**Hand-over after the visit to the army's bomb-disposal school**

They need a tracked bomb-disposal robot with a six-axis arm, a gripper and a camera mast, so that nobody has to walk up to a charge. They will take 50 a year. Their own workshop does the repairs.

**Getting there**
- It passes 650 mm doorways, and its tracks and hull turn on a 1.2 m landing.
- It clears 60 mm under the hull, drives at 2 m/s and climbs a 30° ramp with the arm folded.
- It weighs at most 80 kg, for a four-person lift.
- Kerbs give it bumps of about 3 g with the arm empty.

**Working**
- It lifts 4.5 kg at full reach, at least 950 mm from the shoulder, and doesn't tip on level ground. It also picks things up from the ground ahead.
- It grips things up to 90 mm across, and keeps hold of them if power fails.
- The mast camera looks from at least 650 mm above the ground.
- A usual task lasts four hours, most of it standing and watching.

**Surroundings**
- Rain, mud and hosing down, -20 to +45 °C.
- If the radio or tether link fails, the drives are cut within 0.5 s and the arm must not drop. They ask for PL d to ISO 13849.

**What it must fit**
- Their 36 V lithium chargers (42 V, 10 A). The supply must sustain 1,400 W.
- Their tools, on ISO 9409-1-50-4-M6 flanges.
- Their 6 mm Ethernet tether.

**Money**
They can pay about €90,000 each. We need a works cost under €45,000, and tooling only where nothing else will do.

Our works does general machining, assembly and wiring. Our regular suppliers cover castings, forgings, extrusions, sheet metal, welding, plastic and rubber moulding, printing, gear cutting, circuit boards and finishing.

**Design reasoning**

## What the loads come to

I plan on 62 kg, of which the arm is about 10 kg with its centre 0.5 m from the shoulder when stretched.

- **Shoulder:** 4.5 × 9.81 × 1.08 m = 48 N m for the load, plus 49 for the arm: 97 N m.
- **3 g bump, arm stretched and empty:** 3 × 49 = 147 N m.
- **30° ramp:** 62 × 9.81 × (0.5 + 0.09 rolling) = 359 N, or 23 N m at each sprocket (pitch radius 127 mm).
- **Turning on the spot with the load:** 0.7 × 652 N × 0.58 m / 4 = 66 N m, or 20 N m at each sprocket.
- **Energy:** four hours from 36 V × 21 Ah = 756 Wh allow 189 W on average.

## Where things stand

| Choice | Taken | Rejected, and why |
|---|---|---|
| Arm's place | At the front, 325 mm ahead of the middle | In the middle: 325 mm less reach ahead of the tracks |
| Track motors | In sealed pods inside the belts' loops, with a 2:1 chain inside the hull | On the rear axles inside the hull: 16 N m without the chain, where 23 are needed, and they would push the battery forward |
| Arm joints | Strain-wave gears and frameless motors in our own housings | Planetary gear motors: half a degree of play is 9 mm at the tip. Complete hollow actuators: six of them take too much of €45,000 |
| Arm leads | Through the joints | Outside: loops that catch on doors and wires |

The front arm makes tipping the test. Over the front axle, load and arm give 5.0 + 5.4 = 10.4 kg m. The other 52 kg, centred near the middle, give 52 × 0.29 = 15. Sideways, with the belt bearing on its middle, it is 7.4 against 11. The battery sits behind the middle to help.

## Tracks that fit a doorway

Belts 150 mm wide on centres 422 mm apart make 572 mm. Axles 580 mm apart make the tracks 860 mm long. Each belt is moulded round aramid bands and glass-fibre bars. Aluminium teeth on the sprocket reach through its middle openings. The front axle slides 12 mm to tension the belt, and the motor slides 9 mm to take up chain wear.

Two 10 mm side plates carry the axles. A bed under the arm and a beam under the mast join them on dowels. This needs no machining after welding, as a welded hull 816 mm long would.

## Six joints from few pieces

| Axis | Needed, N m | Motor × ratio × efficiency | Brake at the output |
|---|---|---|---|
| Track | 23 | 16 × 2 × 0.95 = 30 | in the motor |
| Base | 33 on a 20° slope | 0.48 × 120 × 0.7 = 40 | 38 |
| Shoulder | 97 | 1.05 × 160 × 0.7 = 118, rated 115 | 211 |
| Elbow | 48 | 0.54 × 160 × 0.7 = 60 | 99 |
| Forearm roll, wrist pitch | 15.3 | 0.2 × 120 × 0.7 = 17, rated 16 | 38 |
| Wrist roll | under 15 | same | 38 |

Pan and tilt use bought 1 N m worm gear motors, which hold themselves.

The shoulder brake slips at 211 N m, so that sizes the structure:

- **Base bearings:** two crossed roller bearings 30 mm apart carry 211 / 0.03 = 7.0 kN each, against 8.36.
- **Shoulder cheek:** two 6 mm dowels 34 mm apart carry 6.2 kN each, or 129 MPa on 8 mm of 7075 (yield about 500).
- **Shoulder yoke's foot:** six M5 screws on a 22 mm circle take up to 4 × 211 / (6 × 0.022) = 6.4 kN each; their preload has to be worked out.
- **Tubes:** 70 mm across with 2 mm of wall at their bored ends, they see 30 MPa, and some three times that at the screw holes (yield about 275).

The shoulder gear's ring is 85 mm across, which sets a 90 mm drum. The elbow uses the same yoke, cheeks, seal and bush, and three joints share the small drive. That keeps down set-ups and spares.

## A grip that outlasts the power

A Tr8 × 1.5 screw climbs at 3.8°, less than its friction angle, so it locks itself. It moves a crosshead that swings both jaws. At 1,300 N, each jaw gets 650 N × 15 mm = 9.75 N m, or about 90 N at the flat tips. With friction of 0.5, two tips hold 90 N, against 44 N of load. The motor gives 0.6 N m and needs about 0.53. The jaws open to 104 mm.

## Materials for fifty a year

| Pieces | Material | Process and what it asks |
|---|---|---|
| Side plates, bed, beam, riser, platform, jaws | 6061 | Milled; pockets with cutter radii |
| Axle carriers, necks, elbow and wrist drums | 6061 | Turned, then drilled or milled |
| Arm tubes | 6061 | Drawn tube, bored at the ends |
| Shoulder and elbow yokes, drive cheeks, output hubs, shoulder drum | 7075 | Turned or milled; thin walls and dowel seats |
| Axles | Stainless 303 | Turned |
| Rotor shafts; crosshead and levers | C45 | Turned; milled |
| Belly pan, rails, trays, pod shells | 5052 | Laser-cut and folded; one thickness each |
| Deck, saddle, jaw pads, tilt cover | PA12 | Nylon powder printing; no mould |
| Belts, sprocket tyres | Natural rubber | Moulded, the only tooling |
| Skids, road wheels, drum bushes | Acetal | Milled or turned |
| Gaskets | EPDM | Laser-cut |

Gears, motors, brakes, bearings, seals, chains, battery, radio, computer and cameras are bought.

## Power, stopping and leads

The pack feeds an 80 A fuse; 1,400 W is 47 A at 30 V. A safety relay opens on the stop button, the remote stop or 0.3 s without a heartbeat. It drops the contactor and cuts the track drivers' enable inputs and their brakes' supply. A resistor discharges the arm's bus, and below 23.5 V each servo board lets its brake close.

Two twin power leads and a screened quad run from board to board through 8 mm bores. Slip rings carry the leads at the wrist and the pan. The tether is clamped through the deck to the mast beam, so its plug takes no pull.

## Building and mending

1. Build each side on its plate: axles, motor, chain, pod.
2. Join the sides with bed and beam. Close the belly, which carries the electronics, then fit bay lid and deck.
3. Lower the battery in, then fit panels, sprockets and belts.
4. Add the platform and column, then the arm from the shoulder outward, each joint built on the bench.
5. Fit the mast and set the zeros.

The battery lifts out under a hatch with eight screws, or charges in place. The gripper leaves its flange by four M6 screws, but its leads have no plug there. They must get one, so that the school's tools can take its place; room for it has to be worked out.

## Check against the brief

| Target | Verdict |
|---|---|
| 650 mm doorway | Met: 572 |
| 1.2 m landing | Met: diagonal 1,033 |
| 60 mm clearance | Met: 67.5 under the drain plug |
| 80 kg | Met by estimate: 62, and 71 by adding up the pieces; to be weighed |
| 2 m/s | Met: 2.3 |
| 30° ramp | Torque met, with 26 of 30 N m even at 71 kg; grip to be tested |
| 3 g bumps, arm empty | Shoulder brake holds: 211 against 147 N m; the whole to be tested |
| 4.5 kg at 950 mm | Reach met: 1,080. Lift not shown: the wrist's 15.3 of 16 N m rests on estimated weights, to be added up from the pieces, then tested with the load |
| No tipping | Met on level ground, by the sums above |
| Pick up from the ground | Met: up to 0.8 m ahead of the tracks |
| 90 mm grip, held without power | Opening met: 104, self-locking. Holding 4.5 kg takes a friction of 0.25 at the tips, to be tested wet and muddy |
| Camera at 650 mm | Met with the mast raised: 733; 643 when lowered |
| Four hours | To be tested: electronics and arm brakes take about 80 of 189 W |
| 36 V chargers, 1,400 W | Ratings met: socket 16 A against 10, pack 80 A against 47. Plug open: the school must tell us the chargers', and the socket or an adapter lead must match it |
| Flange | Missed: without a plug on its leads the gripper can't make way for their tools. Screws, dowel and pilot fit. The flange is 12.5 mm thick, which leaves a tool's pilot 6 mm above the screw heads in the recess; 8.5 mm would leave 2. The forearm is 4 mm shorter in return, which keeps the reach. The 4 mm still move 5.9 kg of load and gripper away from the wrist's axis and, with the flange's own weight, take 0.3 of the wrist's spare 1 N m |
| Tether | Cable met: 6 mm clamp, Ethernet coupling. Plug open: the school must tell us the tether's, and the coupling must match it |
| Weather and temperature | To be tested, once the heat in the sealed pods at +45 °C is worked out |
| Cut within 0.5 s, PL d | Relay trips at 0.3 s; the arm's discharge time and the whole function to be tested. Closed brakes hold the loaded arm, at the shoulder 211 against 97 N m; its sag before they close has to be measured. PL d isn't shown: one contactor alone cuts the arm's power. The rating has to be calculated, and a second contactor added if it falls short |
| €45,000 | Not costed. Own joints, shared pieces and moulding only rubber serve it; quotes have to be gathered before release |
| Repairs in their workshop | Not shown: column and upper arm tube are glued to their spigots, and a way to part them is needed |

Weak spots that stay open, the second until the controller guards it:

- The wrist has only 0.7 N m to spare, on estimated weights. If they come out higher, it needs a lighter gripper or a stronger drive.
- Above about 23° of slope a loaded, stretched arm can overcome the base joint. A 3 g bump with the load at full reach slips the shoulder brake. The arm must be folded for both, with the hand hanging: a bump puts 3 × 15.3 = 46 N m on a level, loaded wrist, whose brake holds 38. The controller enforces this from the slope and the joint angles, and counts the hand as loaded unless the jaws are open. Loaded, it drives only with the arm folded and the hand hanging, and beyond 5° of slope only back to flatter ground. Beyond 5° it also lets the arm do nothing but fold, and holds the tracks until it has. Across a 5° slope, with the hull's centre about 0.18 m up and the shoulder 0.52 m, load and stretched arm give 8.1 kg m against 10.1. These limits have to be tested, tipping on the 30° ramp with the arm folded included.
- The arm has no stop pins. Encoders and brakes limit it, and the controller must keep the hand off the hull. If a single fault can defeat that, stop pins must be added.
- Knuckle and elbow neck are reamed together, so the spare is a pair.
- Gear, brake and gripper-motor ratings need checking against data sheets before ordering.

The model that follows still has the gripper without a plug, and the controller's limits aren't tested. Both hold up its release, as do the sums, tests and changes still open above; until the limits work, nobody should drive it with a load, or unfold the arm on a slope.

design.py (build123d, millimetres) builds the pieces and their assembly, and ends with product, the parts list, where each made piece names the folder of its shop programs. Part 1 of 6:

FILE: design.py
"""Tracked bomb-disposal robot with a six-axis arm, a gripper and a camera mast. x right, y forward, z up."""
import math
from typing import NamedTuple

from build123d import *


# ---------------------------------------------------------------- tracks
AXLE_Y, AXLE_Z, TRACK_X = 290, 140, 211
BELT_W, BELT_EDGE, BELT_CROWN = 150, 4, 7  # width; thickness at the edge and in the middle
BELT_PITCH, TEETH = 20, 40
BELT_PITCH_R = TEETH * BELT_PITCH / 2 / math.pi
BELT_R = 124  # inner face, round a sprocket
CLEATS, CLEAT_T, CLEAT_END = 49, (7, 3.5), 7  # count, thickness at foot and top, height at the belt's edge
OPENING, OPENING_ROWS, OPENING_STEP = (12, 9), 5, 28
OPENING_DRAFT = 5  # the openings widen outward
CORD_BAND, CORD_BAR = (12, 1.2), 3  # aramid cords on the pitch line, between the rows of openings; glass-fibre bars under all four, one behind each tooth
HORN_X, HORN_L, HORN_H = (23.5, 27.5, 32, 35), (8, 5), 12  # guide horns inside the belt, left and right by turns: across, along at foot and tip, height
CORE_D, CORE_T, CORE_HUB, CORE_W, CORE_WINDOWS = 240, 8, 44, 30, 6
TOOTH_W, TOOTH_TIP, TOOTH_R, RIM_KEYS = 8.4, 5, 131, (104, 18)  # the core's teeth; holes that key the rubber to it
RIM_D, RIM_W, FINS, FIN_T, FIN_FOOT = 172, 16, 20, 5, 72
TREAD_W, TREAD_T = 44, (8, 5)  # sprockets and rollers run between the horns and under the inner cords; the tread's thickness at the rim and the edge
AXLE_D, AXLE_HEX, HEX_PLAY, AXLE_KEY, AXLE_COLLAR = 20, 17, 0.15, 6, 25
SEAL_LEAD_IN = (23, 3)  # the cone that opens the seal's lip, 18 degrees: its small end and length
CARRIER_L, CARRIER_D, CARRIER_FLANGE, CARRIER_PCD, CARRIER_PILOT = 60, 54, (98, 14), 66, 50
IDLER_FLANGE, IDLER_PCD, IDLER_POCKET, CAM = (110, 10), 84, 8, (28, 13, 7)  # the front carrier slides outside the hull; the cam's disc and hexagon
AXLE_SEAT, WHEEL_SEAT = 41.98, 31.94  # press fits for bearings 6004 and 6002 (in acetal)
OUTER_BEARING, TAKE_UP = 36, 12  # place in the carrier; travel of the front axle
CHAIN_SLACKEN, CHAIN_TAKE_UP = 1, 9  # travel of the motor from its place with a new chain: it takes up 2.7% of wear
TIGHT = 0.01  # a journal over its bearing's bore
CHAIN_PITCH, CHAIN_LINKS, CHAIN_TEETH, CHAIN_CENTRES, CHAIN_X = 9.525, 70, (15, 30), 225.07, 106  # ISO 606 06B-1
MOTOR_Y = CHAIN_CENTRES - AXLE_Y
ROAD_WHEEL_D, ROAD_WHEEL_W, STUB_PILOT = 140, 24, (15, 2)
ROAD_WHEEL_Z = AXLE_Z - BELT_R + ROAD_WHEEL_D / 2
ROLLER_D, ROLLER_Y, ROLLER_SPAN, ROLLER_FRAME_T = 50, (-150, -50, 50, 150), 46, 3  # rollers on the belt's middle, in a channel under the pod
ROLLER_Z = AXLE_Z - BELT_R + ROLLER_D / 2

# ---------------------------------------------------------------- hull
HULL_X, PLATE_T, HULL_Y = 130, 10, 408
INSIDE_X = HULL_X - PLATE_T
BELLY_Z, PAN_T, BOW = 73, 3, 52  # the pan's inner face, its thickness, and its slanted ends
SILL_Z, STERN_Z, BAY_Z, DECK_Z = 235, 165, 200, 245
DECK_R, DECK_FRONT, DECK_WALL = 80, -30, 3
RECESS_X, RECESS_Y, RECESS_Z, RECESS_FLOOR, REAR_CAMERA_Z = 48, -372, 228, 153, 200
BED_Y, BED_T = -46, 10
LIP_Z, LIP_NOTCH, EAVES = STERN_Z + 9, (60, 40), (4, 1.2, 7)  # the pan's stern lip, its notch at top and bottom; the deck's drip edge over it: reach, edge, height
STERN_FLANGE_T, DECK_FOOT_T = 8, 6  # the deck is screwed onto a flat gasket at each end
DECK_BOSS = 14
DRAIN_AT = (0, -320)
PLATE_POCKETS, POCKET_DEPTH = [(-235, -145, 90, 217), (-8, 24, 90, 182), (56, 205, 100, 182), (-118, -52, 192, 217), (346, 390, 128, 182), (-390, -335, 128, 160)], 7  # in the side plates' inner faces: y and z
BAY, BAY_Y, BAY_LID_T = (170, 214), 94, 3  # the opening over the electronics
BAY_LID_Z = BAY_Z + BAY_LID_T
HATCH, HATCH_T, HATCH_LAND, LEDGE_T = (138, 196), 4, 15, 8  # the opening in the deck over the battery
HATCH_Z = DECK_Z - HATCH_T
OPENING_R, CORD_D, GROOVE = 7, 2.5, (3.2, 1.9)  # both lids seal on an O-ring, squeezed 24%
CORD_LAND, SCREW_LAND, LID_LAND = 3.5, 9, 15  # from an opening's edge
BEAM_Y, BEAM_T = (-356, -290), 15
RAIL_Y, RAIL_W, RAIL_DROP, SHEET_T = (-30, 370), 26, 22, 2
POD_Z, POD_DEPTH, POST, POST_Y, POST_Z = 154, 110, 20, 130, 67
PANEL_L, PANEL_H, PANEL_T, RIBS, RIB_PITCH = 294, 168, 10, 9, 12
POD_PLAY = 1  # round the posts' end screws, and between the posts and the ends of the welded ring
BATTERY, BATTERY_X, BATTERY_Y, MAT_T, PLUG_WELL = (132, 188, 152), 5, -173, 2, (44, 64)
FOAM, FOAM_Y = (110, 25, 17), (-72, 35)  # under the hatch, squeezed 29%
TRAY, TRAY_Y, MOUNT_H = (210, 310), 150, 15
CLIP_Y, CLIP_Z, CLIP_BORE, CLIP_BASE = (-118, -228), 122, 10, (20, 18, 1.5)  # two clips on the battery's guide keep the leads to the stern from the chain
TRAY_Z = BELLY_Z + MOUNT_H + SHEET_T
POWER_BOARD, POWER_BOARD_HOLES, BOARD_T = (110, 80), (100, 70), 1.6
POWER_SOCKETS = {"supply": (36, -32), "switched": (36, -19), "stop": (49, 8), "coil": (41.5, 5), "arm": (31, 28), "right track": (49.5, 22.5), "left track": (49.5, -16), "relay": (-50, 19),
                 "computer": (-36, 33), "mast": (-15, 33), "radio": (2, 33), "video": (15.5, 33), "discharge": (23, -20)}  # from the power board's middle
STOP_AT, SWITCH_AT = (22, 80), (-68, 5)
BAY_SOCKETS = {"Video socket": (40, 22), "Lead socket": (-6, 150), "Aerial socket": (74, 50), "Charge socket": (-66, 62)}  # no plug fits another's socket
COUPLING_AT, COUPLING_TO, COUPLING_L, LUG_Z = (34, -49, 260), (2, 42, 280), 90, (5, 10)
AERIAL_AT, AERIAL_LEAN, AERIAL_RING = (108, -316, 270), 10, 18

# ---------------------------------------------------------------- platform
PLATFORM, PLATFORM_Y, PLATFORM_Z, LID_T = (186, 148, 62), 301, 338, 10
RISER, RISER_Y = (90, 60), 265
RISER_TOP = PLATFORM_Z - PLATFORM[2]
ARM_X, ARM_Y = 41, 325
CRADLE, CRADLE_Y, SADDLE_T = (76, 32, 102), 256, 8
NETWORK_SOCKET, VIDEO_SOCKET, WHIP_SOCKET, LEAD_SOCKET = (-66, 314), (-66, 291), (-44, 296), (-22, 308)  # x and z on the rear wall
WHIP_LEAN, WHIP_THREAD, WHIP_ELBOW = 9, (11.1, 6, 12), 25  # the TNC thread, 7/16-28, from and to; the rod's distance from the wall

# ---------------------------------------------------------------- arm
SHOULDER_Z, UPPER_ARM, ELBOW_NECK, FOREARM = 523, 430, 90, 348
SHOULDER_LEAN, ELBOW_LEAN, KNUCKLE_ANGLE = 11, 19, 70
ELBOW_BACK, ELBOW_FOLD = 124, 100  # the controller's limits, from the upper arm's line: the neck stops short of its yoke, and the folded hand of column and platform
TUBE_D, TUBE_WALL, TUBE_BORE, SPIGOT_L, SPIGOT_BORE = 70, 2.5, 66, 22, 58  # the tubes are bored at their ends
SPIGOT_D = TUBE_BORE - 0.05
ARM_SPIGOT_L, COLUMN_SPIGOT_L = 40, 30
SHOULDER_NECK, WRIST_NECK, COLLAR_T = 72, 50, 3  # from the joint's axis to the tube
KNUCKLE_D, KNUCKLE_FACE, KNUCKLE_SEAT, KNUCKLE_PIN, KNUCKLE_BORE, CAP_SEAT = 62, 28, 24, 26, 30, 32
YOKE_L, WRIST_YOKE_L, ROLL_FACE = 70, 58, 136
YOKE_CONE, WRIST_YOKE_CONE = (118, 57), (92, 49)  # diameter, and where it starts to narrow
RING_T, GAP, BEARING_W = 4, 0.5, 10  # seal ring, running gap, crossed roller bearing
NIP = 0.2  # the outer ring stands proud of its housing, so that the seal ring clamps it at any width
NOSE = RING_T + GAP  # spigot of whatever a joint turns
JOURNAL, SHAFT_END, SHAFT_BORE, CABLE_TUBE, HUB_PILOT = 15, 14, 11, 10, 14
SHAFT_FLAT, TUBE_FLAT, MAGNET, RING_GRIP = 0.5, 0.4, (22, 2), 0.08  # flats that drive and clock what is pushed on; the encoder rings, and the press fit of their nylon hubs
BRAKE_SEAT = SHAFT_END - 0.03  # the brake's hub slides on, so that no force passes the rotor's bearings
ROTOR_BEARING, SHIELD_T, BRAKE_T = (15, 21, 4), 3, 14
WAVE_WASHER, WAVE_FITTED, WAVE_PRESS = (18, 20.7, 0.2), 0.8, 0.2  # behind the rotor's sliding bearing: bore, outside, strip; its room, and how far it presses
BOARD_D, BOARD_GAP, BOARD_PCD, BOARD_HOLES = 50, 4, 34, 4
# Every socket lies on the servo board's open face, and its plug is pressed in from above. The leads leave flat
INLET_R, INLET_FAN = 18.5, 24  # the bus comes in on three that face the cable tube: where the leads leave, and the angle between them
OUTLET_R, SIGNAL_OUTLET_R, POWER_PLUG_Y, LEAD_H = 19.5, 22.8, 5.15, 1.2  # those for the bus onward and for the motor face the rim
GUIDE, GUIDE_T, GUIDE_THROAT, GUIDE_LUG = (25.2, 5.5), 1, 7.4, (5.5, 1.2)  # the lead guide over the output encoder's ring
TUBE_SCREW_Z = 14  # radial screws in a roll housing
IDLE_CHEEK_T, COVER_T, CHEEK_EDGE = 5, 1.5, 1
JOURNAL_LEAD_IN, END_RING_SEAT = 0.8, 86.6  # at 30 degrees, for the drum's lip seal; the ring that narrows the shoulder drum's mouth
BUSH_PLAY, END_RING_LIP = 0.25, (73, 1.5)  # the acetal bush closes as it is pressed in; in the cold its grip goes, and a lip keeps it on the journal
PORT, CABLE_WAY, MOTOR_WAY, OUTPUT_GRIP = 12, 9, 5.5, 8  # from a drum into its neck; through a cheek; out of a motor; under the output screws
PAD_Z, PAD_W = 50, 48  # the flat on the shoulder drum that its neck stands on


class Drive(NamedTuple):
    """The inside of one size of arm joint, along z from the housing's output face."""
    name: str
    gear: str
    ratio: int
    rated: int
    peak: int
    bearing: tuple  # bore, outside
    span: float  # over the output bearings
    face: float  # of the hub, under the flexspline
    seal: tuple
    ring: tuple  # seal ring: outside, screw circle
    spline: tuple  # circular spline: outside, width, screw circle, pitch diameter
    cup: float  # from the flexspline's boss to the circular spline
    boss: tuple  # flexspline's boss: diameter, thickness, screw circle, screw, its length
    output: tuple  # screw circle, screw, dowel
    motor: tuple  # outside, stack, stator bore, rotor bore, end winding
    torque: float
    holding: tuple  # brake: torque, diameter. Through the gear it holds the load, and slips before the gear's teeth jump
    drop: float  # the radius at which leads pass the board's rim
    counts: tuple  # screws in the hub, the circular spline and the seal ring

    seat = property(lambda d: d.face + d.cup)
    flange = property(lambda d: d.seat + d.spline[1])
    stack = property(lambda d: d.flange + 4.5 + d.motor[4])
    shield = property(lambda d: d.stack + d.motor[1] + d.motor[4] + 1)
    brake = property(lambda d: d.shield + SHIELD_T)
    board = property(lambda d: d.brake + BRAKE_T + BOARD_GAP)
    top = property(lambda d: d.board + BOARD_T + 4)
    lead = property(lambda d: site((0, -d.motor[0] / 2, d.shield - 3), -Y))  # where the motor's leads leave its can


LARGE = Drive("Large", "20, high torque", 160, 60, 120, bearing=(45, 70), span=10, face=10, seal=(50, 58), ring=(90, 77), spline=(70, 7.5, 62, 50.8), cup=21.5,
              boss=(32, 4, 24, 5, 12), output=(36, 5, 5), motor=(50, 18, 34, 26, 4), torque=0.54, holding=(0.62, 48), drop=31.5, counts=(8, 12, 6))
# The size 25 gear is rated 87 N m at 2000 rpm, which is 118 at the 800 rpm of this joint for the same life; its repeated peak is 229
HEAVY = LARGE._replace(name="Shoulder", gear="25, high torque", rated=115, peak=180, spline=(85, 10, 75, 63.5), cup=24,
                       boss=(40, 5, 30, 6, 14), motor=(60, 19, 41, 33, 3), torque=1.05, holding=(1.32, 56), counts=(8, 16, 6))
BASE = Drive("Base", "17, high torque", 120, 40, 70, bearing=(30, 55), span=40, face=44, seal=(40, 47), ring=(70, 60.5), spline=(60, 6.5, 54, 43.2), cup=21.5,
             boss=(27, 3, 19, 5, 12), output=(22, 5, 3), motor=(40, 36, 25.5, 17, 3.5), torque=0.48, holding=(0.32, 40), drop=27.5, counts=(6, 12, 12))
SMALL = BASE._replace(name="Small", gear="17, short cup", rated=16, peak=37, span=10, face=12, spline=(60, 5, 54, 43.2), cup=8,
                      boss=(27, 3, 19, 4, 10), output=(22, 4, 4), motor=(40, 12, 25.5, 17, 3.5), torque=0.2, counts=(6, 6, 6))
BRAKES = {HEAVY.holding: "Brake", LARGE.holding: "Medium brake", SMALL.holding: "Light brake"}


class Pitch(NamedTuple):
    """A drum between the cheeks of a yoke."""
    name: str
    drive: Drive
    d: float
    length: float
    journal: float  # of the idle cheek
    wall: float  # of the journal
    seal: tuple  # the lip seal on the journal: outside, width
    bush: tuple  # behind the seal: outside, length
    bore: float
    neck_screws: tuple  # along the drum, across it, thread
    cheek: float  # the drive cheek's thickness
    tail: tuple  # the cheek's tail: centre, radius
    screws: tuple  # toward the yoke, across, thread
    dowels: tuple
    roof: tuple  # the yoke's slanted faces: (half width, distance from the axis) at top and bottom

    middle = property(lambda p: (p.length - RING_T) / 2)
    half = property(lambda p: (p.length + RING_T) / 2 + GAP)
    bush_at = property(lambda p: p.length - p.seal[1] - p.bush[1])
    foot = property(lambda p: PAD_Z if p.drive is HEAVY else p.d / 2)  # where its neck stands


# The cheeks' tails leave 2.7 of metal round the dowels that carry the joint's torque
MAIN = Pitch("Main", LARGE, 90, 102, 70, 2, (78, 5), (76, 5), 75, (8, 16.5, 5), 9, (33, 32), (54, 8.5, 5), (53, 17, 6), ((18, 46.5), (38, 64.5)))
LIFT = MAIN._replace(name="Shoulder", drive=HEAVY, bore=86)  # it shares yoke, cheeks, seal and bush with the elbow
WRIST = Pitch("Wrist", SMALL, 72, 77, 60, 1.25, (68, 4), (63, 4), 61, (7, 12.5, 4), 8, (25, 28), (44, 8.5, 4), (41.5, 16, 3), ((19, 37.5), (35, 54)))

# ---------------------------------------------------------------- gripper, along the tool from the wrist's axis
FLANGE_D, FLANGE_FACE, FLANGE_PCD, FLANGE_PILOT = 63, 153, 50, 31.5  # ISO 9409-1-50-4-M6; a tool's pilot has 6 mm above the screw heads
PALM, PALM_FRONT = (77, 70), 179
PIVOT_X, PIVOT_Z, PIVOT_D, BUSH = 28, 168, 10, (12, 20)
LEVER_R, LEVER_T, LEVER_HUB, LEVER_PIN = 15, 8, 15, 6
CROSSHEAD, EAR, GUIDE_PLAY = (36, 18, 10), (12, 15), 0.05
SCREW_D, SCREW_LEAD, NUT_D, NUT_FLANGE = 8, 1.5, 12, (17.6, 2)  # Tr8 x 1.5, which locks itself
GRIP_SHUT, GRIP_OPEN = 3.5, PALM_FRONT - PIVOT_Z - CROSSHEAD[2] / 2 - NUT_FLANGE[1]  # the crosshead's travel: to where the tips meet, and to the plate
GRIP_SQUEEZE, OVERTRAVEL = 0.05, 1.5  # it goes on until the tips' rubber bears the force, and has room beyond for play, wind-up and wear
JAW_SHUT, JAW_TIGHT, JAW_OPEN = [math.degrees(math.atan(travel / LEVER_R)) for travel in (GRIP_SHUT, GRIP_SHUT + GRIP_SQUEEZE, GRIP_OPEN)]
JAW_X, JAW_T, JAW_H, JAW_L, LUG_T, WEB_FROM = 8, 6, 90, 115, 9, 22  # from the pivot
WINDOW, TOOL_POINT = (44, 82, -36, 16), 265.5
PAD_FROM, PAD_CREST, PAD_VEE = 85, 107, 20  # a V holds what is round, and the flat tips what is thin
FACING_T = 2
# The gear motor lies beside the screw, sunk in the palm, and drives it by a pair of spur gears at the front
GRIP_MOTOR, MOTOR_PILOT, GRIP_SHAFT = (22, 49), (8, 1.5), 4
GEAR_MODULE, GEAR_TEETH, GEAR_W, WHEEL_HUB, WHEEL_BORE = 0.8, (20, 36), 5, (14, 5), 6.5
PINION_PLAY = 0.03  # the pinion's bore is E8: it slides onto the motor's flat by hand, so that no press force passes the gear motor's bearings
GRIP_MOTOR_Y = -GEAR_MODULE * sum(GEAR_TEETH) / 2
MOTOR_PLATE_T, CASE_W, CASE_TOP, CASE_LID_T = 5, 36, 211, 3
MOTOR_FACE, GEAR_Z = CASE_TOP - 3, CASE_TOP + 0.5
THRUST, SCREW_COLLAR, SCREW_BUSH, END_FLOAT = (16, 5), (13, 2.5), (10, 12), 0.05  # a thrust ball bearing on each side of the case's web
THRUST_ROOM = THRUST[0] + 0.25  # their seat washers have play, so that the bush alone centres the screw
THRUST_SEATS = PALM_FRONT + 0.5 + SCREW_COLLAR[1] + THRUST[1], GEAR_Z - WHEEL_HUB[1] - END_FLOAT - THRUST[1]
GRIP_DRIVER, DRIVER_POCKET = (6, 17, 24), (18, 20)
LEAD_Y, LEAD_Z, GRIP_WAY, MOTOR_LEAD_Y = 23, 172, 7, -15  # the ways of the driver's, the camera's and the motor's leads
WRIST_CAMERA_Y = 71

# ---------------------------------------------------------------- mast
MAST_X, MAST_Y, FOOT_Z = -38, -326, 246
MAST_D, UPPER_MAST_D, MAST_WALL, UPPER_MAST_WALL, COLLAR_Z, COLLAR_H = 40, 35, 2, 3, 438, 30
MAST_TRAVEL, KEYWAY, WIPER = 90, (5, 2), (43, 4)  # a dog screw in a closed keyway keeps the upper tube captive
GRIP_Y, GRIP_D, KNOB_ANGLE = -35, 24, 195
PAN_BOX, PAN_BOX_Z, HEAD_PLATE_T = (72, 82, 86), 574, 6
PAN_Z = PAN_BOX_Z + PAN_BOX[2]
PAN_ANGLE, TILT_Y, TILT_Z, UPRIGHT_X = -20, 4, 73, -33
HEAD_HUB, PAN_PLATE_T = (28, 8), 4
PAN_HUB, PAN_SHAFT, PAN_SEAL, JUNCTION = 30, (12, 8), (18, 3), (16, 8)  # the head's leads rise through the pan's hollow shaft
PAN_PLATE_Z = GAP + HEAD_HUB[1]
CAMERA, TIE_D = (52, 74, 48), 4
TILT_SEAL, LEAD_HOLE = (6, 15, 4), 7

# ---------------------------------------------------------------- threads: pitch, clearance hole, cap head
THREAD = {2.5: (0.45, 2.9, 4.5), 3: (0.5, 3.4, 5.5), 4: (0.7, 4.5, 7), 5: (0.8, 5.5, 8.5), 6: (1, 6.6, 10), 8: (1.25, 9, 13)}
STANDARD = {"cap": "ISO4762", "flat": "ISO10642", "button": "ISO7380", "set": "ISO4026", "hex": "ISO4017"}
UP = (Align.CENTER, Align.CENTER, Align.MIN)
CUT, HERE = Mode.SUBTRACT, Location()
X, Y, Z = Vector(1, 0, 0), Vector(0, 1, 0), Vector(0, 0, 1)
SIDES = (1, -1)


def site(point, z_dir=Z, x_dir=None):
    """A place whose z points along z_dir."""
    return Location(Plane(origin=point, z_dir=z_dir, x_dir=x_dir or (Y if abs(Vector(z_dir).X) > 0.9 else X)))


def circle_of(pcd, count, z=0, way=1, start=0):
    return [Rot(0, 0, start + k * 360 / count) * site((pcd / 2, 0, z), Z * way) for k in range(count)]


def round_about(d, count, z, start=0):
    return [Rot(0, 0, start + k * 360 / count) * site((d / 2, 0, z), X) for k in range(count)]


def polar(r, angle, z):
    return r * math.cos(math.radians(angle)), r * math.sin(math.radians(angle)), z


def corners(a, b):
    return [(i * a, j * b) for i in SIDES for j in SIDES]


def outline(*points):
    """A face through (x, y), with a radius as a third number: positive rounds that corner, negative chamfers it."""
    with BuildSketch(mode=Mode.PRIVATE) as sketch:
        with BuildLine():
            Polyline(*[p[:2] for p in points], close=True)
        make_face()
        for p in points:
            if len(p) > 2:
                corner = sketch.vertices().sort_by_distance(p[:2])[0]
                fillet(corner, p[2]) if p[2] > 0 else chamfer(corner, -p[2])
    face = sketch.face()
    return face if face.normal_at().Z > 0 else -face


def half_section(*points):
    """The outline of a turned piece, from (diameter, z), ready to revolve about z."""
    return Plane.XZ * outline(*[(p[0] / 2, *p[1:]) for p in points])


def bent_section(points, t, r):
    """Sheet of thickness t on the right of a line through points, bent to the inside radius r."""
    line = [Vector(*p) for p in points]
    ways = [(b - a).normalized() for a, b in zip(line, line[1:])]
    near, far = [], []
    for p, before, after in zip(line, ways[:1] + ways, ways + ways[-1:]):
        turn = before.cross(after).Z
        radii = ((), ()) if abs(turn) < 1e-9 else ((r,), (r + t,)) if turn > 0 else ((r + t,), (r,))
        q = p + (before + after).cross(Z) * (t / (1 + before.dot(after)))
        near.append((p.X, p.Y, *radii[0]))
        far.append((q.X, q.Y, *radii[1]))
    return outline(*near, *far[::-1])


def rod(d, z0, z1, mode=Mode.ADD):
    with Locations((0, 0, z0)):
        Cylinder(d / 2, z1 - z0, align=UP, mode=mode)


def block(xs, ys, zs, mode=Mode.ADD):
    with Locations((min(xs), min(ys), min(zs))):
        Box(*[abs(b - a) for a, b in (xs, ys, zs)], align=Align.MIN, mode=mode)


def d_shaft(d, flat, z0, z1, mode=Mode.ADD):
    """Round, with a flat toward y."""
    with BuildSketch(Plane.XY.offset(z0), mode=Mode.PRIVATE) as section:
        Circle(d / 2)
        with Locations((0, d / 2)):
            Rectangle(d, 2 * flat, mode=CUT)
    extrude(section.sketch, z1 - z0, dir=Z, mode=mode)


def cut_flat(d, flat, z0, z1):
    block((-d, d), (d / 2 - flat, d), (z0, z1), CUT)


def rounded(w, d, r):
    return outline(*[(i * w / 2, j * d / 2, r) for i, j in ((1, 1), (-1, 1), (-1, -1), (1, -1))])


def rounded_block(w, d, r, z0, z1, at=(0, 0), mode=Mode.ADD):
    extrude(Pos(*at, z0) * rounded(w, d, r), z1 - z0, dir=Z, mode=mode)


def round_opening(size, land):
    """An opening's outline, grown by land."""
    return rounded(size[0] + 2 * land, size[1] + 2 * land, OPENING_R + land)


def cord_groove(size, x, y, z):
    extrude(Pos(x, y, z) * (round_opening(size, CORD_LAND + GROOVE[0] / 2) - round_opening(size, CORD_LAND - GROOVE[0] / 2)), GROOVE[1], dir=-Z, mode=CUT)


def lid_holes(size, y):
    """Ten places round an opening."""
    a, b = size[0] / 2 + SCREW_LAND, size[1] / 2 + SCREW_LAND
    return [(x, y + v) for x, v in [*corners(a, b - 4), *corners(a, round(b / 3)), (0, b), (0, -b)]]


class Screws(NamedTuple):
    """A set of like screws. Each site lies where the held piece meets the tapped one, its z toward the head."""
    kind: str
    d: float
    length: float
    grip: float
    sites: list
    sink: float = 0  # counterbore above the head's seat
    through: float = 0  # wall that is tapped right through
    curved: float = 0  # how far the holes run on where the faces are round
    play: float = 0  # added to the clearance hole

    def places(self, frame):
        return Locations(*[frame * s for s in self.sites])

    def clear(self, frame=HERE):
        _, hole, head = THREAD[self.d]
        with self.places(frame):
            rod(hole + self.play, -self.curved, self.grip + 0.5 * (self.kind == "flat"), CUT)
            if self.sink:
                rod(math.ceil(head + 0.5 + self.play), self.grip, self.grip + self.sink, CUT)
            if self.kind == "flat":
                depth = (2.24 * self.d - hole) / 2
                with Locations((0, 0, self.grip - depth)):
                    Cone(hole / 2, hole / 2 + depth + 0.3, depth + 0.3, align=UP, mode=CUT)

    @property
    def depth(self):
        """Of the thread: it runs on a pitch and a half past the screw's tip."""
        return self.through or round(self.length - self.grip + 1.5 * THREAD[self.d][0] + 0.05, 1)

    def tap(self, frame=HERE):
        pitch, depth = THREAD[self.d][0], self.depth
        with self.places(frame):
            rod(self.d, -depth, self.curved, CUT)
            if not self.through:
                rod(round(self.d - pitch, 2), -depth - 2 * pitch, -depth, CUT)

    def threads(self, frame=HERE):
        return [{"male": False, "d": self.d, "pitch": THREAD[self.d][0], "from": tuple((frame * s).position), "to": tuple((frame * s * Pos(0, 0, -self.depth)).position)} for s in self.sites]


def dowel_holes(sites, z0, z1, frame=HERE, play=0):
    with Locations(*[frame * at for at in sites]):
        rod(HULL_DOWEL[0] + play, z0, z1, CUT)


def both_sides(points, x, way):
    """Sites on each side plate at (y, z); way 1 has the heads outboard."""
    return [site((s * x, y, z), X * (s * way)) for s in SIDES for y, z in points]


def outboard(s, x, y, z):
    """A place on side s of the hull: z points outboard and y up."""
    return site((s * x, y, z), X * s, Y * s)


# ---------------------------------------------------------------- screws of the chassis
BED_SCREWS = Screws("cap", 6, 25, PLATE_T, both_sides([(y, BAY_Z - BED_T / 2) for y in (10, 170, 235, 385)], INSIDE_X, 1))
BEAM_SCREWS = Screws("cap", 6, 25, PLATE_T, both_sides([(y, SILL_Z - BEAM_T / 2) for y in (-334, -302)], INSIDE_X, 1))
BED_DOWELS = both_sides([(y, BAY_Z - BED_T / 2) for y in (90, 360)], INSIDE_X, 1)
BEAM_DOWELS = both_sides([(-318, SILL_Z - BEAM_T / 2)], INSIDE_X, 1)
HULL_DOWEL, DOWEL_SLOT = (5, 10), 1  # the bed's front dowel stands in a slot, so that the distance between the two may scatter
DOWEL_SLIP, CHEEK_SLIP, DOWEL_POSITION = 0.03, 0.01, 0.02  # play of the holes that slide onto dowels (less where they carry a joint's torque), and the zone in which each hole lies
LID_SCREWS = Screws("button", 4, 8, BAY_LID_T, [site((*p, BAY_Z)) for p in lid_holes(BAY, BAY_Y)])  # blind, since they stand outside the O-ring
EDGE_X = HULL_X - PLATE_T / 2
BELLY_SCREWS = Screws("flat", 4, 14, PAN_T, [site((s * EDGE_X, y, BELLY_Z), -Z) for s in SIDES for y in (-330, -200, -65, 65, 200, 330)])
END_SCREWS = Screws("button", 4, 14, PAN_T, [site((s * EDGE_X, y, z), Y * (y / HULL_Y)) for s in SIDES for y, z in ((-HULL_Y, 148), (HULL_Y, 148), (HULL_Y, 180))])
DECK_SCREWS = Screws("cap", 5, 16, 4, [site((s * EDGE_X, y, SILL_Z)) for s in SIDES for y in (-270, -165, -50)], sink=DECK_Z - SILL_Z)
GASKET_SQUEEZE = 0.4
SEAM_T = SHEET_T - GASKET_SQUEEZE  # a flat gasket as it is squeezed
DECK_FOOT_SCREWS = Screws("cap", 4, 45, 39.5, [site((x, (BED_Y + DECK_FRONT) / 2, BAY_Z)) for x in (-105, -55, 0, 55, 105)], sink=DECK_Z - BAY_Z)
STERN_SCREWS = Screws("button", 4, 10, PAN_T + SEAM_T, [site((x, SEAM_T - HULL_Y, z), -Y) for xs, z in (((-46, 0, 46), 143), ((-106, -70, 70, 106), 163)) for x in xs])
RAIL_SCREWS = Screws("button", 4, 12, SHEET_T, [site((s * EDGE_X, sum(RAIL_Y) / 2 + y, SILL_Z)) for s in SIDES for y in (-170, 0, 170)])
BATTERY_AT = Pos(BATTERY_X, BATTERY_Y, 0)
HATCH_A, HATCH_B = [v / 2 + SCREW_LAND + 0.5 for v in HATCH]
HATCH_SCREWS = Screws("flat", 4, 10, HATCH_T, [BATTERY_AT * site((*p, HATCH_Z)) for p in (*corners(HATCH_A, HATCH_B - 6), (HATCH_A, 0), (-HATCH_A, 0), (0, HATCH_B), (0, -HATCH_B))])
GUIDE_STUDS = corners(BATTERY[0] / 2 + 11.5, 50)
CLINCH = {3: (4.2, 6.3, 1.5), 4: (5.4, 7.9, 2)}  # self-clinching nuts: shank, body, height
MOUNTS = [(x, TRAY_Y + y) for x, y in corners(85, 140)]
MOUNT_SCREWS = Screws("button", 4, 8, PAN_T, [site((*p, BELLY_Z), -Z) for p in MOUNTS])
TRAY_SCREWS = Screws("button", 4, 6, SHEET_T, [site((*p, BELLY_Z + MOUNT_H)) for p in MOUNTS])
UNITS = {  # on the electronics tray: size, place, what it is, grams
    "Computer": ((100, 70, 36), (-45, 180), "embedded computer with inertial sensor and CAN, 12 V 15 W", 450),
    "Radio": ((70, 56, 26), (55, 188), "control and video radio, two channels, 12 V 10 W", 300),
    "Video switch": ((70, 56, 26), (55, 126), "network switch with three-channel video encoder, 5 V 5 W", 220),
    "Contactor": ((44, 56, 46), (62, 58), "sealed two-pole contactor with two 6 A mirror contacts, breaks 100 A at 48 V DC, 24 V coil", 330),
    "Fuse block": ((100, 32, 30), (0, 13), "fuse block 58 V with negative bar: 80 A main fuse and 15 A on one bus, two of 30 A on the other", 160),
    "Safety relay": ((90, 60, 30), (-45, 252), "safety relay 24 V 3 W, PL d: two stop channels, remote stop and 0.3 s heartbeat by radio or tether, monitored reset, contactor feedback, two 6 A contacts", 190),
    "Shunt regulator": ((94, 41, 35), (52, 252), "shunt regulator with dump resistor, opens at 44 V, 300 W for 2 s, 10 W steady", 80),
}
UNIT_SCREWS = {name: Screws("cap", 4, 10, 5, [site((x + s * (w / 2 - 14), y, TRAY_Z)) for s in SIDES], sink=h) for name, ((w, _, h), (x, y), *_) in UNITS.items()}
POWER_BOARD_AT, SPACER_H = (-35, 75), 6
POWER_BOARD_SCREWS = Screws("cap", 3, 12, SPACER_H + BOARD_T, [site((POWER_BOARD_AT[0] + x, POWER_BOARD_AT[1] + y, TRAY_Z)) for x, y in corners(*[v / 2 for v in POWER_BOARD_HOLES])])
RISER_HOLES = [(x, RISER_Y + y) for x, y in corners(33, 18)]
RISER_FOOT_SCREWS = Screws("cap", 8, 25, BED_T, [site((*p, BAY_Z), -Z) for p in RISER_HOLES])
RISER_TOP_SCREWS = Screws("cap", 8, 25, 8, [site((*p, RISER_TOP)) for p in RISER_HOLES])
RISER_DOWELS = [Pos(x, RISER_Y, BAY_Z) * Rot(180, 0, 0) for x in (-33, 33)], [Pos(x, RISER_Y, RISER_TOP) for x in (-36, 36)]  # foot, top: they differ, so it goes on one way up
LID_Z = PLATFORM_Z - LID_T
PLATFORM_BOSSES = corners(PLATFORM[0] / 2 - 10, PLATFORM[1] / 2 - 10)
PLATFORM_SCREWS = Screws("cap", 6, 20, 4, [site((x, PLATFORM_Y + y, LID_Z)) for x, y in PLATFORM_BOSSES], sink=LID_T)
COLUMN_AT = Pos(ARM_X, ARM_Y, LID_Z)
COLUMN_SCREWS = Screws("cap", 5, 12, 6, circle_of(78, 8, 0, -1, 22.5))
STRAP_STUDS = Screws("cap", 6, 12, 0, [site((s * CRADLE[0] / 2, 0, 70), X * s) for s in SIDES])  # for a strap over the saddle
CRADLE_SCREWS = Screws("cap", 6, 20, LID_T, [site((ARM_X + x, CRADLE_Y, PLATFORM_Z), -Z) for x in (-22, 22)])
MAST_AT = Pos(MAST_X, MAST_Y, 0)
FOOT_SCREWS = Screws("cap", 6, 30, FOOT_Z + 6 - SILL_Z, circle_of(64, 4, SILL_Z, 1, 45), through=BEAM_T)
TETHER_D, TETHER_Z, TETHER_RUN, CLAMP = 6, DECK_Z + 4, ((28, -235), (66, -375)), (32, 12, 10)  # its straight run over the deck, and the clamp on it
CLAMP_AT = site((Vector(*TETHER_RUN[0], DECK_Z) + Vector(*TETHER_RUN[1], DECK_Z)) / 2, Z, (Vector(*TETHER_RUN[1]) - Vector(*TETHER_RUN[0])).cross(Z))
CLAMP_SCREWS = Screws("cap", 5, 25, DECK_Z + 5 - SILL_Z, [site((x, 0, SILL_Z - DECK_Z)) for x in (-10, 10)], sink=5, through=BEAM_T)
# in the frames of the outboard pieces
CARRIER_SCREWS = Screws("cap", 8, 22, PLATE_T, circle_of(CARRIER_PCD, 4, 0, -1, 45), through=CARRIER_FLANGE[1])
SLOT_WASHER_T = 1.6  # ISO 7089, M6 and M8
IDLER_SCREWS = Screws("cap", 8, 20, IDLER_FLANGE[1] + SLOT_WASHER_T, [at for start in (60, 120) for at in circle_of(IDLER_PCD, 2, 0, 1, start)], through=PLATE_T)
CAM_AT = Pos(math.sqrt(((IDLER_FLANGE[0] + CAM[0]) / 2) ** 2 - (TAKE_UP / 2) ** 2), 0, 0)  # behind the front axle, at half of its travel
CAM_SCREW = Screws("cap", 6, 25, IDLER_FLANGE[1] + CAM[2], [HERE], through=PLATE_T)
MOTOR_SCREWS = Screws("button", 6, 25, PLATE_T + SLOT_WASHER_T, circle_of(90, 4, 0, -1, 45))  # low heads, which the chain passes
POSTS = corners(POST_Y, POST_Z)
POST_SCREWS = Screws("button", 6, 25, PLATE_T, [site((*p, 0), -Z) for p in POSTS], play=POD_PLAY - 0.1)
PANEL_SCREWS = Screws("cap", 6, 20, 4, [site((*p, POD_DEPTH)) for p in POSTS], sink=PANEL_T, play=POST_SCREWS.play)
SHELL_Y = POST_Z + POST / 2
SKID_H = BELT_R + AXLE_Z - POD_Z - SHELL_Y - SHEET_T - 0.5
SKID_Z = TRACK_X - HULL_X
SKID_SCREWS = Screws("cap", 5, 25, 15, [site((x, SHELL_Y, SKID_Z), Y) for x in (-POST_Y, POST_Y)], sink=SKID_H)
ROLLER_FRAME_SCREWS = Screws("button", 5, 14, SHEET_T + ROLLER_FRAME_T, SKID_SCREWS.sites)
ROLLER_BOLTS = Screws("cap", 6, 60, ROLLER_SPAN + 2 * ROLLER_FRAME_T, [site((-ROLLER_SPAN / 2 - ROLLER_FRAME_T, y, ROLLER_Z), X) for y in ROLLER_Y])  # from the track's middle
SHELL_SCREWS = Screws("button", 5, 12, SHEET_T, [site((x, SHELL_Y, POD_DEPTH - SKID_Z), Y) for x in (-POST_Y, POST_Y)])
DRIVER, DRIVER_X = (90, 100, 34), 62  # the track's motor driver, on the ribbed panel
DRIVER_SCREWS = Screws("cap", 4, 10, 6, [site((DRIVER_X + x, y, POD_DEPTH), -Z) for x, y in ((-36, 3 * RIB_PITCH), (36, -3 * RIB_PITCH))], sink=DRIVER[2])  # behind ribs, where the panel is whole
STUB_SCREW = Screws("button", 8, 40, 31, [site((0, ROAD_WHEEL_Z - POD_Z, POD_DEPTH + PANEL_T))], through=PANEL_T)
AXLE_END = TRACK_X + CORE_W / 2 - HULL_X
CHAIN_WHEEL_W, CHAIN_WHEEL_SPACER = 5.3, 4
AXLE_START = CHAIN_X - CHAIN_WHEEL_W / 2 - HULL_X
WASHER = (8.4, 26, 3)


def end_screw(z, way):
    """Holds a wheel on its axle, which ends a little inside the hub. Inboard its head is low."""
    return Screws("cap" if way > 0 else "button", 8, 20, WASHER[2] + 0.3, [site((0, 0, z - 0.3 * way), Z * way)])


# ---------------------------------------------------------------- screws of the arm
def staggered(pcd, count, z, way):
    return circle_of(pcd, count, z, way, 180 / count)


def ring_screws(d):
    return Screws("flat", 3, 10, RING_T + NIP, staggered(d.ring[1], d.counts[2], NIP, -1))


def spline_screws(d):
    return Screws("cap", 4 if d is HEAVY else 3, {SMALL: 12, HEAVY: 20}.get(d, 16), d.spline[1] + 3, staggered(d.spline[2], d.counts[1], d.seat, 1))


def cup_screws(d):
    return Screws("cap", *d.boss[3:], d.boss[1], staggered(d.boss[2], d.counts[0], d.face, 1), through=0 if d is BASE else d.face)


def output_screws(d, grip=OUTPUT_GRIP, length=16):
    """In the drums and the wrist a dowel takes the first place, and lets the bus pass between the heads."""
    if d is BASE:
        return Screws("cap", d.output[1], length, grip, staggered(d.output[0], d.counts[0], 0, -1))
    return Screws("cap", d.output[1], length, grip, circle_of(d.output[0], d.counts[0], 0, -1)[1:], through=d.face + 2)


OUTPUT_DOWEL_L = 10


def output_dowels(d):
    """They stand half in the hub and half in what it turns."""
    return circle_of(d.output[0], 2 if d is BASE else 1, -OUTPUT_DOWEL_L / 2)


def output_holes(d, z0, z1, frame=HERE, play=0):
    with Locations(*[frame * at * Pos(0, 0, OUTPUT_DOWEL_L / 2) for at in output_dowels(d)]):
        rod(d.output[2] + play, z0, z1, CUT)


def brake_screws(d, z):
    return Screws("cap", 2.5, BRAKE_T, BRAKE_T - SHIELD_T, circle_of(d.holding[1] - 6, 4, z), sink=SHIELD_T, through=SHIELD_T)


def board_screws(z):
    """Into the brake's back; they hold the lead guide too."""
    return Screws("cap", 2.5, 12, BOARD_GAP + BOARD_T + GUIDE_LUG[1], circle_of(BOARD_PCD, BOARD_HOLES, z, 1, 45))


def tube_screws(z, through=0):
    return Screws("flat", 3, 6, (TUBE_D - TUBE_BORE) / 2, round_about(TUBE_BORE, 6, z), through=through, curved=0.2)


def neck_screws(p, seat, length, sink=0):
    along, across, d = p.neck_screws
    z = PAD_Z if p is LIFT else math.sqrt(p.d ** 2 / 4 - across ** 2)
    return Screws("cap", d, length, seat - z, [site((x, y, z)) for x, y in corners(along, across)], sink=sink, through=14 if p is LIFT else 12, curved=2)


def cheek_screws(p, idle):
    far, across, d = p.screws
    if idle:
        return Screws("flat", d, 16, IDLE_CHEEK_T, [site((far, s * across, p.length + GAP)) for s in SIDES])
    return Screws("cap", d, 16, 3.5, [site((far, s * across, -NOSE), -Z) for s in SIDES], sink=p.cheek)


def cheek_dowels(p):
    return [site((p.dowels[0], s * p.dowels[1], -NOSE - p.cheek + 1)) for s in SIDES]


def cover_screws(p):
    return Screws("button", 3, 6, COVER_T, circle_of(p.d - 14, 4, -NOSE - p.cheek, -1, 45))


def drum_frame(p):
    """The drum in the frame of a link whose x is the joint's axis: the drum's own x points along the link."""
    return site((-p.middle, 0, 0), X, Z)


SHOULDER_NECK_SCREWS = neck_screws(LIFT, SHOULDER_NECK - 1, 30)
ELBOW_NECK_SCREWS = neck_screws(MAIN, 50.5, 16, sink=60)
WRIST_NECK_SCREWS = neck_screws(WRIST, WRIST_NECK + 3.5, 25)
KNUCKLE_AT = Pos(0, 0, ELBOW_NECK) * Rot(-KNUCKLE_ANGLE, 0, 0)  # in the elbow neck's frame
KNUCKLE_SCREWS = Screws("cap", 4, 12, 2.5, [site((x, 0, ELBOW_NECK + KNUCKLE_SEAT - 2)) for x in (-6.5, 6.5)], sink=20)
KNUCKLE_DOWELS = [site((s * PORT / 2, 0, ELBOW_NECK - 14), X * s) for s in SIDES]
PALM_SCREWS = Screws("cap", 6, 30, 22, circle_of(FLANGE_PCD, 4, FLANGE_FACE, 1, 45), sink=12, through=FLANGE_FACE - ROLL_FACE - NOSE)
GRIP_MOTOR_AT = Pos(0, GRIP_MOTOR_Y, MOTOR_FACE)
GRIP_MOTOR_SCREWS = Screws("flat", 3, 8, CASE_TOP - MOTOR_FACE, circle_of(16.5, 3, start=90))
NOSE_SCREWS = Screws("cap", 4, 45, CASE_TOP + CASE_LID_T - PALM_FRONT, [site((x, y, PALM_FRONT)) for x, y in corners(13.5, 30)])
WHEEL_SCREW = Screws("flat", 4, 10, 3, [site((0, 0, GEAR_Z + GEAR_W - 3))])
PAD_SCREWS = Screws("flat", 3, 10, JAW_T, [site((JAW_X, y, PAD_CREST), X) for y in (-24, 24)])
BRACKET_SCREWS = Screws("cap", 4, 12, 5, [site((x, PALM[1] / 2, FLANGE_FACE + 6), Y) for x in (-8, 8)], sink=60)
WRIST_CAMERA_SCREW = Screws("cap", 5, 14, 8, [site((0, WRIST_CAMERA_Y, FLANGE_FACE + 4), -Z)])
# screws of the mast and head
COLLAR_SCREW = Screws("set", 5, 6, 0, [site((26, 0, COLLAR_Z - COLLAR_H / 2), X)], through=6.2, curved=0.2)

DOG_SITE = Rot(0, 0, KNOB_ANGLE - 90) * site((26, 0, COLLAR_Z - COLLAR_H / 2), X)
GRIP_SCREW = Screws("set", 4, 4, 0, [site((0, GRIP_Y - GRIP_D / 2 - 4, COLLAR_Z - COLLAR_H / 2), -Y)], through=4.2, curved=0.2)
LATCH_SCREW = Screws("cap", 5, 16, 10.6, [site((0, -26, FOOT_Z + 15), -Y)], sink=30, through=6.3, curved=0.4)
MAST_SET_SCREWS = Screws("set", 6, 6, 0, round_about(52, 4, FOOT_Z + 21)[:2], through=6.3, curved=0.2)
PAN_BOX_SCREWS = Screws("set", 5, 10, 0, [site((s * (UPPER_MAST_D / 2 + 10), 0, PAN_BOX_Z + 7), X * s) for s in SIDES], through=10.3, curved=PAN_BOX[0] / 2)
PAN_LID_SCREWS = Screws("flat", 3, 12, HEAD_PLATE_T, [site((x, y, PAN_Z - HEAD_PLATE_T)) for x, y in corners(PAN_BOX[0] / 2 - 5.5, PAN_BOX[1] / 2 - 5.5)])
HEAD_MOTOR_SCREWS = Screws("flat", 3, 12, HEAD_PLATE_T, [site((x, y, -HEAD_PLATE_T)) for x, y in corners(9, 9)])
HUB_SCREWS = Screws("cap", 3, 8, 4.5, [site((x, 0, PAN_PLATE_Z), -Z) for x in (-9.5, 9.5)], sink=HEAD_HUB[1], through=PAN_PLATE_T)
HUB_SET_SCREW = Screws("set", 4, 10, 0, [site((0, 12.5, PAN_PLATE_Z / 2), Y)], through=10.3, curved=2)
PAN_MOTOR_SCREWS = HEAD_MOTOR_SCREWS._replace(sites=[site((x, y, -HEAD_PLATE_T)) for x, y in corners(12, 12)])
PAN_HUB_SCREWS = HUB_SCREWS._replace(sites=[site((x, 0, PAN_PLATE_Z), -Z) for x in (-10.5, 10.5)])
PAN_SET_SCREW = Screws("set", 4, 8, 0, [site((0, 13.5, PAN_PLATE_Z / 2), Y)], through=8.3, curved=2)
TILT_AT = site((UPRIGHT_X, TILT_Y, TILT_Z), X, Y)  # in the pan's frame; its y points up
PAN_PLATE_TOP = PAN_PLATE_Z + PAN_PLATE_T
UPRIGHT_SCREWS = Screws("flat", 3, 12, PAN_PLATE_T, [site((UPRIGHT_X - HEAD_PLATE_T / 2, TILT_Y + y, PAN_PLATE_TOP), -Z) for y in (-14, 14)])
LAMP_AT = (39, 13)
LAMP_SCREWS = Screws("flat", 3, 8, PAN_PLATE_T, [site((LAMP_AT[0], LAMP_AT[1] + y, PAN_PLATE_TOP), -Z) for y in (-13, 13)])
TILT_COVER_SCREWS = Screws("cap", 3, 8, 3, [site((x, -45, -HEAD_PLATE_T), -Z) for x in (-14, 14)], sink=30, through=HEAD_PLATE_T)
TILT_LEAD = site((-22, -28, -HEAD_PLATE_T - 11), -X)  # where the tilt motor's lead enters its cover


# ================================================================ tracks and wheels
def on_belt(s):
    """The place on the belt's inner face, s along its pitch line from the rear: y along the belt, z outward."""
    quarter, run = BELT_PITCH_R * math.pi / 2, 2 * AXLE_Y
    s = (s + quarter) % (4 * quarter + 2 * run)
    end, s = divmod(s, 2 * quarter + run)
    angle = min(s / quarter, 2) * 90
    return Rot(180 * end, 0, 0) * Pos(0, max(s - 2 * quarter, 0) - AXLE_Y, 0) * Rot(180 - angle, 0, 0) * Pos(0, 0, BELT_R)


def crowned(foot, edge, crown):
    with BuildSketch(Plane.XZ, mode=Mode.PRIVATE) as sketch:
        with BuildLine():
            Polyline((-BELT_W / 2, edge), (-BELT_W / 2, foot), (BELT_W / 2, foot), (BELT_W / 2, edge))
            ThreePointArc((BELT_W / 2, edge), (0, crown), (-BELT_W / 2, edge))
        make_face()
    return sketch.sketch


OPENING_X = [(k - OPENING_ROWS // 2) * OPENING_STEP for k in range(OPENING_ROWS)]
CLEAT_PLACES = [on_belt(2 * k * BELT_PITCH) for k in range(CLEATS)]
OPENING_PLACES = [on_belt((k + 0.5) * BELT_PITCH) for k in range(2 * CLEATS)]
OPENING_SECTION = [(s * (OPENING[1] / 2 + z * math.tan(math.radians(OPENING_DRAFT))), z) for s, z in ((-1, -1), (1, -1), (1, BELT_CROWN + 0.3), (-1, BELT_CROWN + 0.3))]
BAR_PLACES = [on_belt(k * BELT_PITCH) for k in range(2 * CLEATS)]
HORN_PLACES = [at * Rot(0, 0, 180 * k) for k, at in enumerate(BAR_PLACES)]
HORN_SECTION = [(-HORN_L[0] / 2, 0.5), (-HORN_L[1] / 2, -HORN_H), (HORN_L[1] / 2, -HORN_H), (HORN_L[0] / 2, 0.5)]


def belt_carcass():
    top, foot, tip = AXLE_Z - BELT_R, CLEAT_T[0] / 2, CLEAT_T[1] / 2
    with BuildPart() as cleat:
        extrude(crowned(2, CLEAT_END, top), foot, both=True)
        extrude(Plane.YZ * outline((-foot, 2), (foot, 2), (tip, top + 0.1), (-tip, top + 0.1)), BELT_W, both=True, mode=Mode.INTERSECT)
    with BuildPart() as horn:
        extrude(Plane.YZ * outline(*HORN_SECTION), BELT_W / 2, dir=X)
        extrude(Plane.XZ * outline(*zip(HORN_X, (0.5, -HORN_H, -HORN_H, 0.5))), HORN_L[0], both=True, mode=Mode.INTERSECT)
    with BuildPart() as belt:
        for turn in (0, 180):
            start = Rot(turn, 0, 0) * Pos(0, -AXLE_Y, BELT_R) * crowned(0, BELT_EDGE, BELT_CROWN)
            way = math.cos(math.radians(turn))
            extrude(start, 2 * AXLE_Y, dir=Y * way)
            revolve(start, Axis((0, -AXLE_Y * way, 0), X), 180)
        with Locations(*CLEAT_PLACES):
            add(cleat.part)
        with Locations(*HORN_PLACES):
            add(horn.part)
    return belt.part


def make_belt_cord():
    """Its bars lie on the mould's core. They take the teeth's pull, and carry all four bands on the sprocket's tread."""
    reach = 1.5 * OPENING_STEP + CORD_BAND[0] / 2 + 1
    with BuildPart() as cord:
        with BuildSketch(Plane.YZ):
            SlotCenterToCenter(2 * AXLE_Y, 2 * BELT_PITCH_R + CORD_BAND[1])
            SlotCenterToCenter(2 * AXLE_Y, 2 * BELT_PITCH_R - CORD_BAND[1], mode=CUT)
        band = extrude(amount=CORD_BAND[0] / 2, both=True, mode=Mode.PRIVATE)
        with Locations(*BAR_PLACES):
            block((-reach, reach), (-CORD_BAR / 2, CORD_BAR / 2), (-1, BELT_PITCH_R - BELT_R))
        with BuildSketch(Plane.YZ):
            SlotCenterToCenter(2 * AXLE_Y, 2 * BELT_R)
        extrude(amount=BELT_W, both=True, mode=CUT)
        with GridLocations(OPENING_STEP, 0, OPENING_ROWS - 1, 1):
            add(band)
    return cord.part


def belt_opening():
    with BuildPart() as opening:
        extrude(Plane.YZ * outline(*OPENING_SECTION), OPENING[0] / 2, both=True)
    return opening.part


def make_belt():
    """Moulded round four endless cord bands, which carry the pull."""
    carcass, cord, opening = belt_carcass(), make_belt_cord(), belt_opening()
    with BuildPart() as belt:
        add(carcass)
        add(cord, mode=CUT)
        with Locations(*[at * Pos(x, 0, 0) for at in OPENING_PLACES for x in OPENING_X]):
            add(opening, mode=CUT)
    return belt.part


CORE_HOLES = circle_of(144, CORE_WINDOWS, start=180 / CORE_WINDOWS)  # they hold the core while its teeth are cut


def core_section():
    h, t, bore = CORE_W / 2, CORE_T / 2, AXLE_HEX - 0.2
    return half_section((bore, -h), (CORE_HUB, -h, -1), (CORE_HUB, -t), (2 * TOOTH_R, -t), (2 * TOOTH_R, t), (CORE_HUB, t), (CORE_HUB, h, -1), (bore, h))


def make_sprocket_core():
    """Its teeth reach through the belt's middle openings."""
    flank = [(TOOTH_R + 2, 0), (TOOTH_R - 0.1, 0), (TOOTH_R - 0.1, TOOTH_TIP / 2), (math.floor(BELT_PITCH_R), TOOTH_W / 2), (CORE_D / 2, TOOTH_W / 2, 3)]
    flank = [(*tuple(Vector(*p[:2]).rotate(Axis.Z, -180 / TEETH))[:2], *p[2:]) for p in flank]
    gap = outline(*flank, *[(x, -y, *r) for x, y, *r in flank[::-1]])
    with BuildPart() as core:
        revolve(core_section(), Axis.Z)
        with BuildSketch():
            with PolarLocations(0, TEETH):
                add(gap)
            RegularPolygon(AXLE_HEX / 2, 6, major_radius=False)
            with PolarLocations(54, CORE_WINDOWS):
                Circle(23)
            with PolarLocations(RIM_KEYS[0], FINS):
                Circle(RIM_KEYS[1] / 2)
            with Locations(*CORE_HOLES):
                Circle(THREAD[6][1] / 2)
        extrude(amount=CORE_W, both=True, mode=CUT)
    return core.part


def make_sprocket_tyre():
    w, inner, core = RIM_W / 2, RIM_D / 2, make_sprocket_core()
    tread, (root, edge) = TREAD_W / 2, [BELT_R - t for t in TREAD_T]
    with BuildPart() as fin:
        extrude(Plane.XZ * outline((inner + 1, -FIN_FOOT / 2, 2), (edge, -tread), (edge + 1, -tread), (edge + 1, tread), (edge, tread), (inner + 1, FIN_FOOT / 2, 2)), FIN_T / 2, both=True)
    with BuildPart() as tyre:
        revolve(half_section((RIM_D, -w), (2 * root, -w), (2 * edge, -tread), (2 * BELT_R, -tread, 1), (2 * BELT_R, tread, 1), (2 * edge, tread), (2 * root, w), (RIM_D, w)), Axis.Z)
        with PolarLocations(0, FINS):
            add(fin.part)
        add(core, mode=CUT)
    return tyre.part


def make_axle(driven):
    start, collar, hexagon = AXLE_START if driven else 0, OUTER_BEARING + 12, AXLE_END - CORE_W
    seat = [(AXLE_D - 0.02, start + 0.3, -1), (AXLE_D - 0.02, -1), (AXLE_D + TIGHT, 0)] if driven else [(AXLE_D + TIGHT, 0.3, -1)]
    with BuildPart() as axle:
        revolve(half_section((0, start + 0.3), *seat, (AXLE_D + TIGHT, collar), (SEAL_LEAD_IN[0], collar), (AXLE_COLLAR, collar + SEAL_LEAD_IN[1]),
                             (AXLE_COLLAR, hexagon, -1), (19.2, hexagon), (19.2, AXLE_END - 0.3, -1), (0, AXLE_END - 0.3)), Axis.Z)
        with BuildSketch(Plane.XY.offset(hexagon)):
            Circle(AXLE_COLLAR / 2)
            RegularPolygon((AXLE_HEX - HEX_PLAY) / 2, 6, major_radius=False, mode=CUT)
        extrude(amount=CORE_W, mode=CUT)
        end_screw(start, -1).tap()
        end_screw(AXLE_END, 1).tap()
        if driven:  # keyway to DIN 6885 A
            with BuildSketch(Plane(KEY_AT)):
                SlotOverall(KEY_L, AXLE_KEY)
            extrude(amount=AXLE_KEY, mode=CUT)
    return axle.part


KEY_AT, KEY_L = site((AXLE_D / 2 - 3.5, 0, -15), X, Z), 18


def carrier_section(flange):
    d, t = flange
    return half_section((AXLE_SEAT, -4, -0.5), (CARRIER_PILOT - 0.05, -4, -0.5), (CARRIER_PILOT - 0.05, 0), (d, 0, -0.5), (d, t, -1), (CARRIER_D, t),
                        (CARRIER_D, CARRIER_L, -1), (AXLE_SEAT, CARRIER_L, -0.8), (AXLE_SEAT, OUTER_BEARING), (37, OUTER_BEARING), (37, 12), (AXLE_SEAT, 12))


def make_bearing_carrier():
    with BuildPart() as carrier:
        revolve(carrier_section(CARRIER_FLANGE), Axis.Z)
        CARRIER_SCREWS.tap()
    return carrier.part


def make_idler_carrier():
    """A key reaches its four screws, and a socket the cam behind it, through the sprocket's windows."""
    with BuildPart() as carrier:
        revolve(carrier_section(IDLER_FLANGE), Axis.Z)
        with BuildSketch():
            with Locations(*[s.position for s in IDLER_SCREWS.sites]):
                SlotCenterToCenter(TAKE_UP, THREAD[IDLER_SCREWS.d][1])
        extrude(amount=IDLER_FLANGE[1], mode=CUT)
    return carrier.part


def make_sleeve(bore, d, length):
    with BuildPart() as sleeve:
        revolve(half_section((bore, 0), (d, 0), (d, length), (bore, length)), Axis.Z)
    return sleeve.part


def make_tension_cam():
    """About its screw. Half a turn pushes the front carrier through its whole travel."""
    d, flats, height = CAM
    with BuildPart() as cam:
        with Locations((0, TAKE_UP / 2)):
            rod(d, 0, IDLER_FLANGE[1])
        with BuildSketch(Plane.XY.offset(IDLER_FLANGE[1])):
            RegularPolygon(flats / 2, 6, major_radius=False)
        extrude(amount=height)
        CAM_SCREW.clear()
    return cam.part


def make_road_wheel():
    d, w = ROAD_WHEEL_D, ROAD_WHEEL_W
    with BuildPart() as wheel:
        revolve(half_section((WHEEL_SEAT, 0, -0.5), (d, 0, -2), (d, w, -2), (WHEEL_SEAT, w, -0.5), (WHEEL_SEAT, w - 9), (28, w - 9), (28, 9), (WHEEL_SEAT, 9)), Axis.Z)
        with PolarLocations(43, 6):
            rod(30, 0, w, CUT)
    return wheel.part


def make_wheel_stub():
    """It ends inside the outer bearing, so that its screw clamps both inner rings."""
    end = 4 + ROAD_WHEEL_W - 0.3
    with BuildPart() as stub:
        revolve(half_section((9, 0.2 - STUB_PILOT[1]), (STUB_PILOT[0] - 0.03, 0.2 - STUB_PILOT[1], -0.3), (STUB_PILOT[0] - 0.03, 0), (28, 0, -0.5), (28, 3), (20, 3), (20, 4),
                             (14.98, 4), (14.98, end, -0.5), (9, end)), Axis.Z)
    return stub.part


# ================================================================ hull
def side_outline():
    r = DECK_R - (DECK_Z - SILL_Z)
    return Plane.YZ * outline((BOW - HULL_Y, BELLY_Z, 4), (HULL_Y - BOW, BELLY_Z, 4), (HULL_Y, BELLY_Z + BOW, 4), (HULL_Y, SILL_Z, SILL_Z - BAY_Z), (DECK_R - r - HULL_Y, SILL_Z, r - 5),
                              (DECK_R - r - HULL_Y, STERN_Z, 4.5), (-HULL_Y, STERN_Z), (-HULL_Y, BELLY_Z + BOW, 4))
